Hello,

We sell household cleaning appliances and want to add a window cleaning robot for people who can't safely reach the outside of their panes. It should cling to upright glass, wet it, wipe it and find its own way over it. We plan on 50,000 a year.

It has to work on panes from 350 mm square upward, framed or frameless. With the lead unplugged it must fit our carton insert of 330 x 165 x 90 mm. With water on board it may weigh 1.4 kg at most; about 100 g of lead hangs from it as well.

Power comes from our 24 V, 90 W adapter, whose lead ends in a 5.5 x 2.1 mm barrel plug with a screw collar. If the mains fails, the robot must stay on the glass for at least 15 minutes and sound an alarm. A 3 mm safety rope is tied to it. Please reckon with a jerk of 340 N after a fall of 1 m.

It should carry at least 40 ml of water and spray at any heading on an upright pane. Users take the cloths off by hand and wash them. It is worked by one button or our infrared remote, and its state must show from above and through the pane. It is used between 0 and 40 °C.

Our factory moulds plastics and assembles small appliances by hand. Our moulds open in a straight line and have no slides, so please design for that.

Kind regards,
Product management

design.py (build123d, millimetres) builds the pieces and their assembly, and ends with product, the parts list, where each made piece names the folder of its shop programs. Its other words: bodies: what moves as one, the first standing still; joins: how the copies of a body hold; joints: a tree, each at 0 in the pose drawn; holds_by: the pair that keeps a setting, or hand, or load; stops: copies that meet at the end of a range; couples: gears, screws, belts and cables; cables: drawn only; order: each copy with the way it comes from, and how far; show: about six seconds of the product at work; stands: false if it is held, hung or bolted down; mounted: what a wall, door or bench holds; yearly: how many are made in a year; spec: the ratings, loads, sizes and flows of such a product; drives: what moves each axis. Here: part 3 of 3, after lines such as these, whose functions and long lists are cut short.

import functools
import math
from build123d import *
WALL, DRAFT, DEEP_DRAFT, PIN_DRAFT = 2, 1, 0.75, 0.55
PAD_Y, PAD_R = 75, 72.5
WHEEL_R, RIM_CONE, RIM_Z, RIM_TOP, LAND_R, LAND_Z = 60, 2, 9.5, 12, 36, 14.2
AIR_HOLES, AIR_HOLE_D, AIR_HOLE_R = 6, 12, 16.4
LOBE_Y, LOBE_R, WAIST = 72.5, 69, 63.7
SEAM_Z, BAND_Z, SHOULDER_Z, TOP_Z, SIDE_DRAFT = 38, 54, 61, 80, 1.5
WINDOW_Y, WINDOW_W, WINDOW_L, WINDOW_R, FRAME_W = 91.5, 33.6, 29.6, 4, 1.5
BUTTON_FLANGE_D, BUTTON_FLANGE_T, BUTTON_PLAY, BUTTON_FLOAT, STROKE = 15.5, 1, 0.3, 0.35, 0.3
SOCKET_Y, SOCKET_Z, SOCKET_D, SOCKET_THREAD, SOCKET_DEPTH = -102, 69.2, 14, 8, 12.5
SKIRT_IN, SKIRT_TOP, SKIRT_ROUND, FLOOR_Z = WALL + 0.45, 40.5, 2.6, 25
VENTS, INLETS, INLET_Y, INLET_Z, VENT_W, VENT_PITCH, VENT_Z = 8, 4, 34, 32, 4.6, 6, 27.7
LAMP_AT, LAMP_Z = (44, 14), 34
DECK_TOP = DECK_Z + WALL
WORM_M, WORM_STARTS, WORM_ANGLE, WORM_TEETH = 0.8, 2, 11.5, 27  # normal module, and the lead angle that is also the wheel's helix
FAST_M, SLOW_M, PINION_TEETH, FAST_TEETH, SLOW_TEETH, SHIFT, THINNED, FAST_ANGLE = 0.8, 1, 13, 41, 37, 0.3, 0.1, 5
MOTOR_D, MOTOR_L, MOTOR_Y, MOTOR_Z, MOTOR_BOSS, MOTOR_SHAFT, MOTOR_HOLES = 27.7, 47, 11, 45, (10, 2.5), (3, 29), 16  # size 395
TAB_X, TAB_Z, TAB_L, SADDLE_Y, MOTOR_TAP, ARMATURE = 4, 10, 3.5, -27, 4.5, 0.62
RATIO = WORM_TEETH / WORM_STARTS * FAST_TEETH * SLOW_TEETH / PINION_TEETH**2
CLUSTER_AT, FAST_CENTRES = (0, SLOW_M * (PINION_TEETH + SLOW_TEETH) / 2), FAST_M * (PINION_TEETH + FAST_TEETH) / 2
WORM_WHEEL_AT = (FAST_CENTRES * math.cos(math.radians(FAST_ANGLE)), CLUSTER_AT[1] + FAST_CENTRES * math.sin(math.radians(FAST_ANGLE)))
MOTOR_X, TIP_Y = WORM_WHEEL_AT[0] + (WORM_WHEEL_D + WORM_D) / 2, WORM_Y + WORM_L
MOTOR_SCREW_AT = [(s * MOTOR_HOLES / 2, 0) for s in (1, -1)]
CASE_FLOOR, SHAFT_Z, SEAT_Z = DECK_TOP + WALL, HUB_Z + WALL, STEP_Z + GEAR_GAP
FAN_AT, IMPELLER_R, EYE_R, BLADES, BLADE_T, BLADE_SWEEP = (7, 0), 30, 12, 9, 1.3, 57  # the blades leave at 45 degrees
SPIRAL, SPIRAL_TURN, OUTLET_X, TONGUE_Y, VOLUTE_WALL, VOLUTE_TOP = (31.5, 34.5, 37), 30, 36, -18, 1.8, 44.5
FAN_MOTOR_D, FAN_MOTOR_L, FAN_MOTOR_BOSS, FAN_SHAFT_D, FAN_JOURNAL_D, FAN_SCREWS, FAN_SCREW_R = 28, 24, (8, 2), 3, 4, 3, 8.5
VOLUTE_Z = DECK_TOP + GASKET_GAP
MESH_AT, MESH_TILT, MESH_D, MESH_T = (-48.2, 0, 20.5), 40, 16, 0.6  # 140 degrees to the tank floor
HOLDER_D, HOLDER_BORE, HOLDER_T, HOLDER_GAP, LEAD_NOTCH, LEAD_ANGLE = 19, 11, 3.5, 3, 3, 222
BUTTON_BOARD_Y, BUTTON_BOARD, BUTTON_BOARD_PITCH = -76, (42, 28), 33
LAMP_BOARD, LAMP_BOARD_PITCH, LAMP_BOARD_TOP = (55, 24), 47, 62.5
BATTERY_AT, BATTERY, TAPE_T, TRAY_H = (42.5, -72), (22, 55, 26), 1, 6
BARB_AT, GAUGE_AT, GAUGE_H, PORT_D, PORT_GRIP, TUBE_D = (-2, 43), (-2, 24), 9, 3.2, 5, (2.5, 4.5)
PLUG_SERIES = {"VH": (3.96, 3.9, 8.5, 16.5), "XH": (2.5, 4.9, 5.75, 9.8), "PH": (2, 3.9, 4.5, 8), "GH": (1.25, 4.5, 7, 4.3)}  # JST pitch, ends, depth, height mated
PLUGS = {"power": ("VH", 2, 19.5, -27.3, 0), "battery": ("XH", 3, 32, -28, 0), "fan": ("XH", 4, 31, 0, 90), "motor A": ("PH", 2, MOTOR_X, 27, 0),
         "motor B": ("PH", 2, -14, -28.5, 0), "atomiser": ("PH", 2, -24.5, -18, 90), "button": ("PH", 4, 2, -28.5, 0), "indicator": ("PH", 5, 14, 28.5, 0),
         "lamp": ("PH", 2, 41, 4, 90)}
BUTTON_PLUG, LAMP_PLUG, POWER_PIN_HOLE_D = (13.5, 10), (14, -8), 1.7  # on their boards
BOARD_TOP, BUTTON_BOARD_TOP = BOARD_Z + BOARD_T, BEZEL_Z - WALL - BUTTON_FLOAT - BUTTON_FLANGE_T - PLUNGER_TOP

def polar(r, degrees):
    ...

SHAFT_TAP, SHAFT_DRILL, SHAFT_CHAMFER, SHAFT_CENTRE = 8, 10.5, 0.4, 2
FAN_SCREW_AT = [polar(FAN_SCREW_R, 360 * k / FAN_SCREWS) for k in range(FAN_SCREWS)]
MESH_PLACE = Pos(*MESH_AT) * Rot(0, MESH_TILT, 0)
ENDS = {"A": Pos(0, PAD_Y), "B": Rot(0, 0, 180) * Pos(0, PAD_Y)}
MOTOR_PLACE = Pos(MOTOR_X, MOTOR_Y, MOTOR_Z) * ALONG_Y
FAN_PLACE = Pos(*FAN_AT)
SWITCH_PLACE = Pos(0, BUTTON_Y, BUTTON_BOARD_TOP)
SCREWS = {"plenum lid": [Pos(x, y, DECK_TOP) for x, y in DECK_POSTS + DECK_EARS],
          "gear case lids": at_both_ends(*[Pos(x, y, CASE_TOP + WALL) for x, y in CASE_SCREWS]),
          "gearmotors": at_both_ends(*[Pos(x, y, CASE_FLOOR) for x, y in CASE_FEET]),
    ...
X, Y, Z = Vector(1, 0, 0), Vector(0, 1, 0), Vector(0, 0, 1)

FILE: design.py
def plug_mouth(name):
    """Where the wires enter a plug of the main board: point, direction and step from wire to wire."""
    pitch, _, _, height = PLUG_SERIES[PLUGS[name][0]]
    x, y, turn = PLUGS[name][2:]
    return (x, y, BOARD_TOP + height), -Z, (Y if turn else X) * pitch


def lead(colours, d, *way):
    """Wires side by side; each stop of the way is a point, a direction and the step from wire to wire."""
    middle = (len(colours) - 1) / 2
    return [{"d": d, "finish": f"{colour} plastic", "through": [["body", Vector(at) + step * (k - middle), Vector(heading).normalized()] for at, heading, step in way]}
            for k, colour in enumerate(colours)]


def flat(at, heading, pitch=1.8):
    """A stop at which the wires lie side by side, level."""
    return at, heading, Vector(heading).cross(Z).normalized() * pitch


def on_edge(at, heading, pitch=1.05):
    """A stop at which the wires stand one over another."""
    return at, heading, Z * pitch


def under_mesh(r, rise=0):
    """A stop of the atomiser's leads in the holder's notch, r from the disc's middle."""
    notch = Plane(MESH_PLACE * Rot(0, 0, LEAD_ANGLE))
    return notch.from_local_coords((r, 0, rise - MESH_T / 2 - 0.5)), notch.x_dir, notch.y_dir * 0.9


def made(folder, material, finish, **more):
    return {"folder": folder, "material": material, "finish": finish, **more}


def bought(name, finish, material, grams, **more):
    return {"bought": name, "finish": finish, "material": material, "grams": grams, **more}


def jst(series, ways):
    return bought(f"JST {series} {ways}-way keyed header and plug", "#eee9dc plastic", "PA6", 0.2 * ways)


def tapped(points):
    return [{"male": False, "d": 2.5, "pitch": 0.45, "from": [x, y, 0], "to": [x, y, -MOTOR_TAP]} for x, y in points]


def copies(name, *numbers):
    return [f"{name}-{n}" for n in numbers]


def screws(group, half=None):
    first = 1 + sum(len(SCREWS[name]) for name in list(SCREWS)[:list(SCREWS).index(group)])
    names = copies("Screw", *range(first, first + len(SCREWS[group])))
    return names if half is None else names[(half - 1) * len(names) // 2:half * len(names) // 2]


def put(names, way=Z, travel=40):
    return {"put": [names] if isinstance(names, str) else names, "from": way, "travel": travel}


def group(name, first, *steps):
    return {"group": name, "steps": [{"put": [first] if isinstance(first, str) else first}, *steps]}


def gearmotor_steps(n, end):
    """The worm wheel is held in mesh with the worm, and both go into the case together."""
    along, inward = (Y, -X) if n == 1 else (-Y, X)
    return [group(f"motor {end}", [f"Disc motor-{n}", f"Disc motor rotor-{n}"], put(f"Motor plate-{n}", along), put(copies("Motor screw", 2 * n - 1, 2 * n), along), put(f"Worm-{n}", along),
                  put([f"Tip bearing outer ring-{n}", f"Tip bearing inner ring-{n}"], along), put(f"Worm wheel-{n}", inward, 15)),
            group(f"shaft {end}", f"Output shaft-{n}", put(f"Shaft clip-{n}", inward, 15), put(f"Output gear-{n}")),
            group(f"case lid {end}", f"Gear case lid-{n}", put([f"Upper bearing outer ring-{n}", f"Upper bearing inner ring-{n}"], -Z, 15)),
            group(f"gearmotor {end}", f"Gear case-{n}", put([f"Lower bearing outer ring-{n}", f"Lower bearing inner ring-{n}"]), put(copies("Gear pin", 2 * n - 1, 2 * n)),
                  put(f"Cluster gear-{n}"), put(f"@shaft {end}", Z, 60), put(f"@motor {end}"), put(f"@case lid {end}"), put(screws("gear case lids", n))),
            put(f"Spigot O-ring-{n}"), put(f"@gearmotor {end}", Z, 60), put(screws("gearmotors", n))]


def disc_steps(n, end):
    return [group(f"wheel {end}", f"Wheel hub-{n}", put(f"Wheel-{n}", -Z)), put(f"@wheel {end}", -Z), put(f"Wheel washer-{n}", -Z), put(f"Wheel screw-{n}", -Z),
            group(f"pad {end}", f"Cloth ring-{n}", put(f"Cloth-{n}", -Z, 20)), put(f"@pad {end}", -Z, 20)]


def hinge(name, at, axis=Z):
    return {"name": name, "type": "hinge", "on": "body", "moves": name, "at": at, "axis": axis}


DISCS = ((1, "A"), (2, "B"))
DISC_MOTOR = "brushed DC motor RS-395, 24 V 18 W, 8500 rpm, 20 mN m at 1 A, knurled 3 mm shaft, with suppression capacitors"
FAN_MOTOR = ("ventilated brushless DC motor 2824, 24 V 50 W, 25000 rpm, 20 mN m, knurled 3 mm shaft with a shoulder, with ball bearings, Hall encoder "
             "and built-in speed controller that draws 1.6 A at most, wound for 20500 rpm on four cells")
SWITCH = "tactile switch 6 x 6 x 5, 12 V 50 mA, 5 N, with return spring"
WHITE, GREY, BLACK = "#f0f0f4 plastic", "#77787b plastic", "black plastic"

PIECES = {
    "Cover": made("cover", "ABS", WHITE),
    "Chassis": made("chassis", "ABS", GREY),
    "Indicator window": made("indicator_window", "PC", "#15171b plastic"),
    "Centre disc": made("centre_disc", "acrylic", "#050505 plastic"),
    "Disc rim": made("disc_rim", "ABS", "chrome"),
    "Label": made("label", "PC", BLACK),
    "Button bezel": made("button_bezel", "ABS", BLACK),
    "Start button": made("start_button", "ABS", "#d9d9d6 plastic"),
    "Light pipe": made("light_pipe", "PC", "#9a9ca2 plastic"),
    "Long light pipe": made("long_light_pipe", "PC", "#9a9ca2 plastic"),
    "Filling plug": made("filling_plug", "silicone", "black rubber"),
    "Seat blank": made("seat_blank", "ABS", BLACK),
    "Rope thimble": made("rope_thimble", "acetal (POM)", GREY),
    "Plenum gasket": made("plenum_gasket", "foam", "black rubber"),
    "Plenum lid": made("plenum_lid", "ABS", "#9b9c9f plastic"),
    "Wheel seal": made("wheel_seal", "foam", "black rubber"),
    "Gear case": made("gear_case", "PA6-GF30", "#2b2c2e plastic"),
    "Gear case lid": made("gear_case_lid", "PA6-GF30", "#2b2c2e plastic"),
    "Motor plate": made("motor_plate", "galvanised steel DX51D", "zinc steel"),
    "Worm": made("worm", "brass C360", "brass"),
    "Worm wheel": made("worm_wheel", "acetal (POM)", "white plastic"),
    "Cluster gear": made("cluster_gear", "PA6-GF30", "#e6dcc0 plastic"),
    "Output gear": made("output_gear", "sintered steel", "steel"),
    "Output shaft": made("output_shaft", "stainless steel 303", "stainless steel",
                         threads=[{"male": False, "d": 3, "pitch": 0.5, "from": [0, 0, SHAFT_Z], "to": [0, 0, SHAFT_Z + SHAFT_TAP]}]),
    "Wheel": made("wheel", "ABS", "#55565a plastic"),
    "Wheel hub": made("wheel_hub", "sintered stainless steel", "stainless steel"),
    "Cloth ring": made("cloth_ring", "acetal (POM)", "white plastic"),
    "Cloth": made("cloth", "fabric", "#b3b0a6 fabric"),
    "Fan gasket": made("fan_gasket", "foam", "black rubber"),
    "Volute": made("volute", "ABS", BLACK),
    "Fan lid": made("fan_lid", "PA6-GF30", BLACK),
    "Impeller": made("impeller", "PA6-GF30", "#d8d2bf plastic"),
    "Impeller bush": made("impeller_bush", "brass C360", "brass"),
    "Impeller shroud": made("impeller_shroud", "PA6-GF30", "#d8d2bf plastic"),
    "Tank": made("tank", "ABS", "#c9dbe6 plastic"),
    "Tank lid": made("tank_lid", "ABS", "#c9dbe6 plastic"),
    "Wick mat": made("wick_mat", "felt", "white felt"),
    "Spout gasket": made("spout_gasket", "foam", "black rubber"),
    "Nozzle guard": made("nozzle_guard", "ABS", "#66676a plastic"),

    "Atomiser holder": made("atomiser_holder", "silicone", "white rubber"),
    "Battery tape": made("battery_tape", "foam", "black rubber"),
    "Main board": made("main_board", "FR4", "green plastic"),
    "Button board": made("button_board", "FR4", "green plastic"),
    "Indicator board": made("indicator_board", "FR4", "green plastic"),
    "Disc motor": bought(DISC_MOTOR, "zinc steel", "steel", 62, threads=tapped(MOTOR_SCREW_AT)),
    "Disc motor rotor": bought(DISC_MOTOR, "steel", "steel", 38),
    "Fan motor": bought(FAN_MOTOR, "aluminium", "aluminium", 40, threads=tapped(FAN_SCREW_AT)),
    "Fan motor rotor": bought(FAN_MOTOR, "steel", "steel", 18),
    "Battery": bought("lithium polymer battery 14.8 V 0.5 Ah with protection and balancing board and thermistor", "#2a62b8 plastic", "lithium cells", 58),
    "Atomiser": bought("piezo mesh atomiser disc 16 mm, 110 kHz 1.5 W", "stainless steel", "stainless steel 316", 0.7),
    "Wick": bought("fibre wick stick 5 mm for mesh atomisers, cut at 40 degrees", "white felt", "felt", 0.1),
    "Breather membrane": bought("self-adhesive vent patch 7 mm, ePTFE membrane on a polyester carrier, watertight to 0.3 bar", "white plastic", "PET", 0.02),
    "Pressure sensor": bought("pressure sensor XGZP6859D, -5 kPa, 3.3 V", BLACK, "PPS", 0.4),
    "Infrared receiver": bought("surface-mount infrared receiver, top view, 3.3 V, for the remote's carrier frequency", BLACK, "PC", 0.2),
    "Pressure tube": bought("silicone tube 2.5 x 4.5", "white rubber", "silicone", 1, tube=TUBE_D[1]),
    "Start switch": bought(SWITCH, BLACK, "PA6", 0.2),
    "Start switch plunger": bought(SWITCH, BLACK, "PA6", 0.05),
    "Power socket": bought("DC panel socket 5.5 x 2.1 for a screw-collar plug, 24 V 5 A", "chrome", "brass", 4, inside=BLACK,
                           threads=[{"male": True, "d": SOCKET_THREAD, "pitch": 1, "from": [0, 0, 0], "to": [0, 0, -8]}]),
    "Power plug": jst("VH", 2), "Battery plug": jst("XH", 3), "Fan plug": jst("XH", 4), "Two-way plug": jst("PH", 2),
    "Button lead plug": jst("PH", 4), "Indicator lead plug": jst("PH", 5), "Button board plug": jst("GH", 4), "Indicator board plug": jst("GH", 5),
    "Underside lamp": {"bought": "LED 3"},
    "Spigot O-ring": {"bought": "ORING 20x1.5"},
    "Socket washer": {"bought": "ISO7089 M8"},
    "Socket nut": {"bought": "ISO4035 M8x1"},  # with this fine pitch it is sold as ISO 8675
    "Rope pin": {"bought": "ISO2338 4x20", "finish": "stainless steel"},
    "Gear pin": {"bought": "ISO2338 5x22"},
    "Shaft clip": {"bought": "DIN6799 6"},
    "Lower bearing inner ring": {"bought": "BEARING 688"}, "Lower bearing outer ring": {"bought": "BEARING 688"},
    "Upper bearing inner ring": {"bought": "BEARING 696"}, "Upper bearing outer ring": {"bought": "BEARING 696"},
    "Tip bearing inner ring": {"bought": "BEARING 623"}, "Tip bearing outer ring": {"bought": "BEARING 623"},
    "Wheel washer": {"bought": "ISO7089 M3", "finish": "stainless steel"},
    "Wheel screw": {"bought": "ISO7045 M3x8 with nylon locking patch", "finish": "stainless steel"},
    "Motor screw": {"bought": "ISO7045 M2.5x5 with nylon locking patch"},
    "Screw": {"bought": "TAPPING 2.9x9.5"},
    "Board screw": {"bought": "TAPPING 2.2x6.5"},
}
ON_DISC = ("Output shaft", "Shaft clip", "Output gear", "Lower bearing inner ring", "Upper bearing inner ring", "Wheel", "Wheel hub", "Wheel washer", "Wheel screw", "Cloth ring", "Cloth")
PAIRS = (*ON_DISC, "Cluster gear", "Worm wheel", "Worm", "Disc motor", "Disc motor rotor", "Motor plate", "Gear case", "Gear case lid",
         "Lower bearing outer ring", "Upper bearing outer ring", "Tip bearing inner ring", "Tip bearing outer ring", "Wheel seal", "Light pipe", "Spigot O-ring")
COUNTS = {**dict.fromkeys(PAIRS, 2), "Gear pin": 4, "Two-way plug": 4, "Board screw": 4, "Motor screw": 4 + FAN_SCREWS, "Screw": sum(map(len, SCREWS.values()))}
ALL_COPIES = [copy for name in PIECES for copy in copies(name, *range(1, COUNTS.get(name, 1) + 1))]
MOVING = {
    **{f"disc {end}": [f"{name}-{n}" for name in ON_DISC] for n, end in DISCS},
    **{f"cluster {end}": [f"Cluster gear-{n}"] for n, end in DISCS},
    **{f"worm wheel {end}": [f"Worm wheel-{n}"] for n, end in DISCS},
    **{f"rotor {end}": [f"Disc motor rotor-{n}", f"Worm-{n}", f"Tip bearing inner ring-{n}"] for n, end in DISCS},
    "fan": ["Fan motor rotor-1", "Impeller bush-1", "Impeller-1", "Impeller shroud-1"],
    "button": ["Start button-1", "Start switch plunger-1"],
}

product = {
    "name": "Twin-disc window cleaning robot",
    "yearly": 50000,
    "pieces": PIECES,
    "bodies": {"disc B": MOVING["disc B"], "body": [name for name in ALL_COPIES if not any(name in names for names in MOVING.values())], **MOVING},
    # Nothing is bolted: at work both cloths cling to the pane by suction and friction, and off the pane it lies on them.
    "stands": False, "mounted": ["Cloth-2"],
    "joins": [
        *[[f"{name}-1", "Cover-1", "glue"] for name in ("Indicator window", "Centre disc", "Disc rim", "Label", "Button bezel", "Light pipe")],
        *[[name, "Chassis-1", "glue"] for name in ("Light pipe-2", "Long light pipe-1", "Underside lamp-1", "Seat blank-1", *copies("Wheel seal", 1, 2))],
        # The inner rings slide on the shaft and are fixed with retaining compound. The cloth rings pull off for washing.
        *[[f"{a}-{n}", f"{b}-{n}", how] for n, _ in DISCS for a, b, how in (
            ("Worm", "Disc motor rotor", "press"), ("Lower bearing outer ring", "Gear case", "press"), ("Upper bearing outer ring", "Gear case lid", "press"),
            ("Lower bearing inner ring", "Output shaft", "glue"), ("Upper bearing inner ring", "Output shaft", "glue"),
            ("Tip bearing inner ring", "Disc motor rotor", "press"), ("Wheel", "Wheel hub", "overmould"),
            ("Shaft clip", "Output shaft", "snap"), ("Cloth ring", "Wheel", "snap"))],
        *[[f"Gear pin-{k}", f"{half}-{(k + 1) // 2}", "press"] for k in (1, 2, 3, 4) for half in ("Gear case", "Gear case lid")],
        ["Impeller-1", "Impeller bush-1", "overmould"], ["Impeller bush-1", "Fan motor rotor-1", "press"],
        ["Start button-1", "Start switch plunger-1", "rests"], ["Rope thimble-1", "Rope pin-1", "press"],
        ["Wick-1", "Atomiser holder-1", "press"], ["Breather membrane-1", "Tank lid-1", "glue"],
        ["Impeller shroud-1", "Impeller-1", "weld"], ["Tank lid-1", "Tank-1", "weld"],  # both ultrasonic; their energy directors are left off
        ["Filling plug-1", "Tank lid-1", "press"], ["Atomiser holder-1", "Tank-1", "snap"],
        ["Pressure tube-1", "Plenum lid-1", "press"], ["Pressure tube-1", "Pressure sensor-1", "press"],
        ["Battery tape-1", "Plenum lid-1", "glue"], ["Battery-1", "Battery tape-1", "glue"],
        *[[name, "Main board-1", "solder"] for name in ("Power plug-1", "Battery plug-1", "Fan plug-1", *copies("Two-way plug", 1, 2, 3, 4),
                                                        "Button lead plug-1", "Indicator lead plug-1", "Pressure sensor-1", "Infrared receiver-1")],
        ["Start switch-1", "Button board-1", "solder"], ["Button board plug-1", "Button board-1", "solder"], ["Indicator board plug-1", "Indicator board-1", "solder"],
    ],
    "joints": [
        {"name": "disc B", "type": "hinge", "on": "disc B", "moves": "body", "at": ENDS["B"].position, "axis": -Z},
        hinge("disc A", ENDS["A"].position),
        hinge("fan", FAN_PLACE.position),
        *[hinge(f"cluster {end}", (place * Pos(*CLUSTER_AT)).position) for end, place in ENDS.items()],
        *[hinge(f"worm wheel {end}", (place * Pos(*WORM_WHEEL_AT)).position) for end, place in ENDS.items()],
        *[hinge(f"rotor {end}", (place * MOTOR_PLACE).position, Y if end == "A" else -Y) for end, place in ENDS.items()],
        {"name": "button", "type": "slide", "on": "body", "moves": "button", "at": SWITCH_PLACE.position, "axis": Z, "range": [-STROKE, 0],
         "holds_by": ["Start switch plunger-1", "Start switch-1"]},
    ],
    # The button's spring and its upper stop lie inside the switch and are not drawn
    "stops": [{"joint": "button", "at": -STROKE, "between": ["Start switch plunger-1", "Start switch-1"]}],
    "couples": [couple for n, end in DISCS for couple in (
        {"follows": f"cluster {end}", "drive": f"disc {end}", "ratio": -SLOW_TEETH / PINION_TEETH, "between": [f"Cluster gear-{n}", f"Output gear-{n}"]},
        {"follows": f"worm wheel {end}", "drive": f"cluster {end}", "ratio": -FAST_TEETH / PINION_TEETH, "between": [f"Worm wheel-{n}", f"Cluster gear-{n}"]},
        {"follows": f"rotor {end}", "drive": f"worm wheel {end}", "ratio": -WORM_TEETH / WORM_STARTS, "starts": WORM_STARTS, "between": [f"Worm-{n}", f"Worm wheel-{n}"]})],
    # Discs: each case holds 2 g of PAO grease with PTFE (NLGI 2). At a friction of 0.08 the worm passes 0.69 and the train 0.6, so 20 mN m x 121 give 1.45 N m
    #        at 70 rpm. Wiping takes 0.6 x 36 N x 61.5 mm = 1.3 N m and the seal 0.06; on grippier glass the controller eases the suction to keep that.
    # Fan:   direct drive. With 4 l/s through the cloths, 0.8 past the eye and 280 Pa lost at the slots it gives 3,000 Pa at 23,500 rpm, and takes 11 mN m.
    "drives": [*[{"joint": f"disc {end}", "by": [f"Disc motor-{n}", f"Disc motor rotor-{n}"], "rated": 1.4, "peak": 2.5, "speed": round(8500 * 6 / RATIO)} for n, end in DISCS],
               {"joint": "fan", "by": ["Fan motor-1", "Fan motor rotor-1"], "rated": 0.02, "peak": 0.04, "speed": 25000 * 6}],
    # Rails:   24 V 3.75 A from the outside adapter: power socket (5 A), power lead, J1 (10 A), fuse F1 (5 A), shunt R9, diode D1, bus.
    #          14.8 V 0.5 Ah from the battery: battery lead, J2, fuse F2, switch Q1, diode D3, bus. When the mains fails it runs the fan alone, at 19 W and
    #          2,100 Pa for 23 minutes when new: 50 N, which hold the robot down to a friction of 0.26. Charger U5 gives it 0.3 A up to 16.8 V, with precharge,
    #          thermistor and cut-off, and only while the discs stand; 3.3 V 0.3 A from U4 feeds the logic and buzzer BZ1, which Q7 sounds when the mains fails.
    # Motors:  disc A, 1 A (limited to 1.8 A): bridge U2, J4, motor A lead. Disc B: bridge U3, J5, motor B lead. The slow pivot draws 0.3 A from the bus.
    #          No brakes: at rest both cloths grip, so the body cannot swing, and the bridges short the motors.
    #          Fan, 1.4 A at 3,000 Pa (limited to 1.6 A; its peak torque is for the run-up, while the discs stand): bus, speed and tacho lines at J3,
    #          fan lead to the controller in the motor. Atomiser: Q3 and L3, J6, atomiser lead; shunt R8 tells when it runs dry, and it is then stopped.
    # Sum:     wiping, fan 1.4 + disc 1 + pivot 0.3 + atomiser and logic 0.1 = 2.8 A; against the frame, with the disc at its limit, 3.6 A.
    #          The controller reads the sum at R9, and eases the wiping disc to hold it there.
    # Sensors: gyro and accelerometer in one chip, U6, and pressure sensor U7 on the main board, with a tube to the plenum: the motors' current tells the frame, and falling suction a free edge.
    #          Infrared receiver and lamps at J8; underside lamp at J9; second infrared receiver U8 under the main board.
    #          The start button at J7 has the controller stop both discs; the fan runs on until the button is held down.
    "cables": [
        # The three leads from the cover lie in loops, so that it can be stood open beside the chassis while they are plugged in.
        *lead(("red", "black"), 1.6, ((0, SOCKET_Y + 1.3, 58.4), Y, X * 4), flat((-6, -88, 60.4), (-0.6, 1, 0)), flat((-10, -76, 60.4), Y), flat((0, -66, 60.4), X),
              flat((18, -66, 60.4), X), flat((27, -58, 61), (0, 1, 0.15)), flat((21, -47, 67), (-0.3, 1, 0.9)), ((19.5, -32.3, 75.8), Y, X * 3.5), plug_mouth("power")),
        *lead(("red", "yellow", "black"), 1.5, ((38, -51, DECK_TOP + TAPE_T + BATTERY[2]), Z, X * 1.6), ((36, -46, 67), (-0.25, 1, 0.8), X * 2),
              ((32.5, -34, 70.2), (-0.15, 1, 0), X * 2.5), plug_mouth("battery")),
        *lead(("red", "black", "blue", "yellow"), 1.4, ((FAN_AT[0] + FAN_MOTOR_D / 2 - 0.1, 0, 70.4), X, Y * 1.5), ((25.5, 0, 70.4), X, Y * 2.2), plug_mouth("fan")),
        *lead(("red", "black"), 1.2, ((MOTOR_X, 36.6, MOTOR_Z + TAB_Z + 0.3), Z, X * 2 * TAB_X), ((MOTOR_X, 36.6, 62.6), Z, X * 5.5),
              ((MOTOR_X, 31.8, 67.4), -Y, X * 2.6), plug_mouth("motor A")),
        *lead(("red", "black"), 1.2, ((-MOTOR_X, -36.6, MOTOR_Z + TAB_Z + 0.3), Z, X * 2 * TAB_X), ((-24, -32.5, 69), (1, 0.4, 0), Vector(2, -1.2, -1)), plug_mouth("motor B")),
        # The atomiser's black wire grounds the wet steel mesh; the red one takes the drive to the ceramic.
        *lead(("black", "red"), 0.8, under_mesh(6.8), under_mesh(HOLDER_D / 2 + 0.3), ((-55, -11.5, 28.7), (0, -1, 0.15), X * 0.9), ((-48, -22, 29), (0.6, -1, 0), X),
              ((-43, -31, 36), Z, X), ((-43, -31, 55), Z, Vector(0.6, -0.8, 0)), ((-31, -22, 68), (1, 0.7, 0), Vector(0.6, -0.9, 0)), (*plug_mouth("atomiser")[:2], -Y * 2)),
        # The lamp's lead comes up round the board's edge, and is plugged in from above.
        *lead(("red", "black"), 1, ((*LAMP_AT, LAMP_Z + 5), Z, Y * 2.5), ((LAMP_AT[0] - 0.5, LAMP_AT[1] + 1, VOLUTE_TOP + 1), Z, Y * 1.6), ((48, 15, 49.7), X, Y * 1.2), ((51.5, 14, 49.7), X, Y * 1.2),
              ((55.3, 12, 54), Z, Y * 1.2), ((50.5, 8, 60.5), (-0.8, -0.4, 1), Y * 1.2), ((44.5, 4, 66.2), -X, Y * 1.8), plug_mouth("lamp")),
        *lead(("red", "white", "green", "black"), 0.9, ((BUTTON_PLUG[0], BUTTON_BOARD_Y + BUTTON_PLUG[1] + 5, BUTTON_BOARD_TOP + 2.1), Y, -X * 1.25),
              on_edge((6, -54, 69), -X), on_edge((-20, -56, 68), -X), on_edge((-27, -49, 68), Y), on_edge((-20, -42, 68), X), on_edge((-6, -42, 69), X),
              ((2, -34, 68.4), (0, 1, -0.2), X * 2), plug_mouth("button")),
        *lead(("red", "white", "green", "blue", "black"), 0.9, ((LAMP_PLUG[0], WINDOW_Y + LAMP_PLUG[1] - 5, LAMP_BOARD_TOP + 2.1), -Y, X * 1.25),
              on_edge((6, 69, 65), -X), on_edge((-13, 69, 65), -X), on_edge((-22, 60, 65), -Y), on_edge((-13, 51, 65), X), on_edge((5, 51, 66), X),
              ((14, 41, 68), -Y, X * 1.4), ((14, 34, 68.2), -Y, X * 2), plug_mouth("indicator")),
    ],
    # The gears are greased before their lids go on, the impeller is balanced before it goes on its shaft, and the leads are plugged in as their units go in; none is a step here
    "order": [
        {"put": ["Chassis-1"]},
        put([*copies("Wheel seal", 1, 2), "Light pipe-2", "Seat blank-1"], -Z, 15), put("Long light pipe-1", -Z, 30),
        put(["Underside lamp-1", "Nozzle guard-1"]),
        group("anchor", "Rope thimble-1", put("Rope pin-1", X, 25)), put("@anchor"),
        put("Plenum gasket-1"), put("Plenum lid-1"), put(screws("plenum lid")),
        *[step for n, end in DISCS for step in gearmotor_steps(n, end)],
        group("impeller", "Impeller bush-1", put("Impeller-1", -Z), put("Impeller shroud-1", -Z, 15)),
        group("fan", "Fan lid-1", put(["Fan motor-1", "Fan motor rotor-1"]), put(copies("Motor screw", 5, 6, 7), -Z, 15), put("@impeller", -Z, 20)),
        put("Fan gasket-1"), put("Volute-1"), put("@fan"), put(screws("fan")),
        group("atomiser", "Atomiser holder-1", put("Atomiser-1", -Plane(MESH_PLACE).z_dir, 10), put("Wick-1", Z, 20)),
        group("tank", "Tank-1", put("Wick mat-1"), put("Tank lid-1", Z, 30), put("Breather membrane-1", Z, 10), put("@atomiser", -Z, 25)),
        put("@tank", Z, 50), put(screws("tank")), put("Spout gasket-1", Z, 10),
        group("main board", "Main board-1", put(["Power plug-1", "Battery plug-1", "Fan plug-1", *copies("Two-way plug", 1, 2, 3, 4), "Button lead plug-1",
                                                 "Indicator lead plug-1", "Pressure sensor-1"], Z, 20), put("Infrared receiver-1", -Z, 10)),
        put("@main board"), put(screws("main board")), put("Pressure tube-1", Z, 15), put("Battery tape-1"), put("Battery-1"),
        group("button board", "Button board-1", put(["Start switch-1", "Start switch plunger-1"], Z, 10), put("Button board plug-1", Z, 10)),
        group("indicator board", "Indicator board-1", put("Indicator board plug-1", Z, 10)),
        group("cover", "Cover-1", put(["Indicator window-1", "Disc rim-1", "Label-1", "Button bezel-1", "Light pipe-1", "Power socket-1"], Z, 25), put("Centre disc-1", Z, 15),
              put("Socket washer-1", -Z), put("Socket nut-1", -Z), put("Start button-1", -Z, 45), put("@button board", -Z), put("@indicator board", -Z), put(copies("Board screw", 1, 2, 3, 4), -Z)),
        put("@cover", Z, 50), put(screws("cover"), -Z),
        *[step for n, end in DISCS for step in disc_steps(n, end)],
        put("Filling plug-1", Z, 30),
    ],
    "show": [{"move": {"button": -STROKE}, "seconds": 0.3}, {"move": {"button": 0, "fan": 720}, "seconds": 0.4}, {"light": True, "seconds": 0.3},
             {"move": {"disc B": -35, "disc A": 420, "fan": 3600}, "seconds": 1.2},
             {"move": {"disc B": 35, "disc A": -210, "fan": 7200}, "seconds": 1.6},
             {"move": {"disc B": -35, "disc A": 420, "fan": 10800}, "seconds": 1.6},
             {"move": {"disc B": 0, "disc A": 0, "fan": 13680}, "seconds": 1.2}],
    "spec": {"size": [2 * PAD_R, 2 * (PAD_Y + PAD_R), TOP_Z],
             "grams": 1150,
             "volts": 24, "watts": 90, "celsius": [0, 40],  # the adapter, the safety rope and the remote control are left out
             # A disc's running torque, the pane's push on a disc at 3,000 Pa, and the rope's jerk after a fall of 1 m.
             # The push is spread over the cloth and partly met by the suction on the wheel itself; here the hub carries it all
             "loads": [{"joint": "disc A", "newton_metres": 1.4}, {"on": "Wheel-1", "newtons": 36, "way": Z},
                       {"on": "Rope pin-1", "newtons": 340, "way": -Y}],
             # The air is sucked, so the pressure lies below the room's, and the passages are flat: the bore is their least height
             "flows": [{"of": "air", "bar": 0.03, "in": [*(ENDS[end] * Pos(*polar(AIR_HOLE_R, 180 / AIR_HOLES), LAND_Z - 1)).position],
                        "out": [WAIST - SKIRT_IN - 2 * WALL, -VENT_PITCH / 2, VOLUTE_Z + WALL], "bore": 5} for end in ENDS]},
}
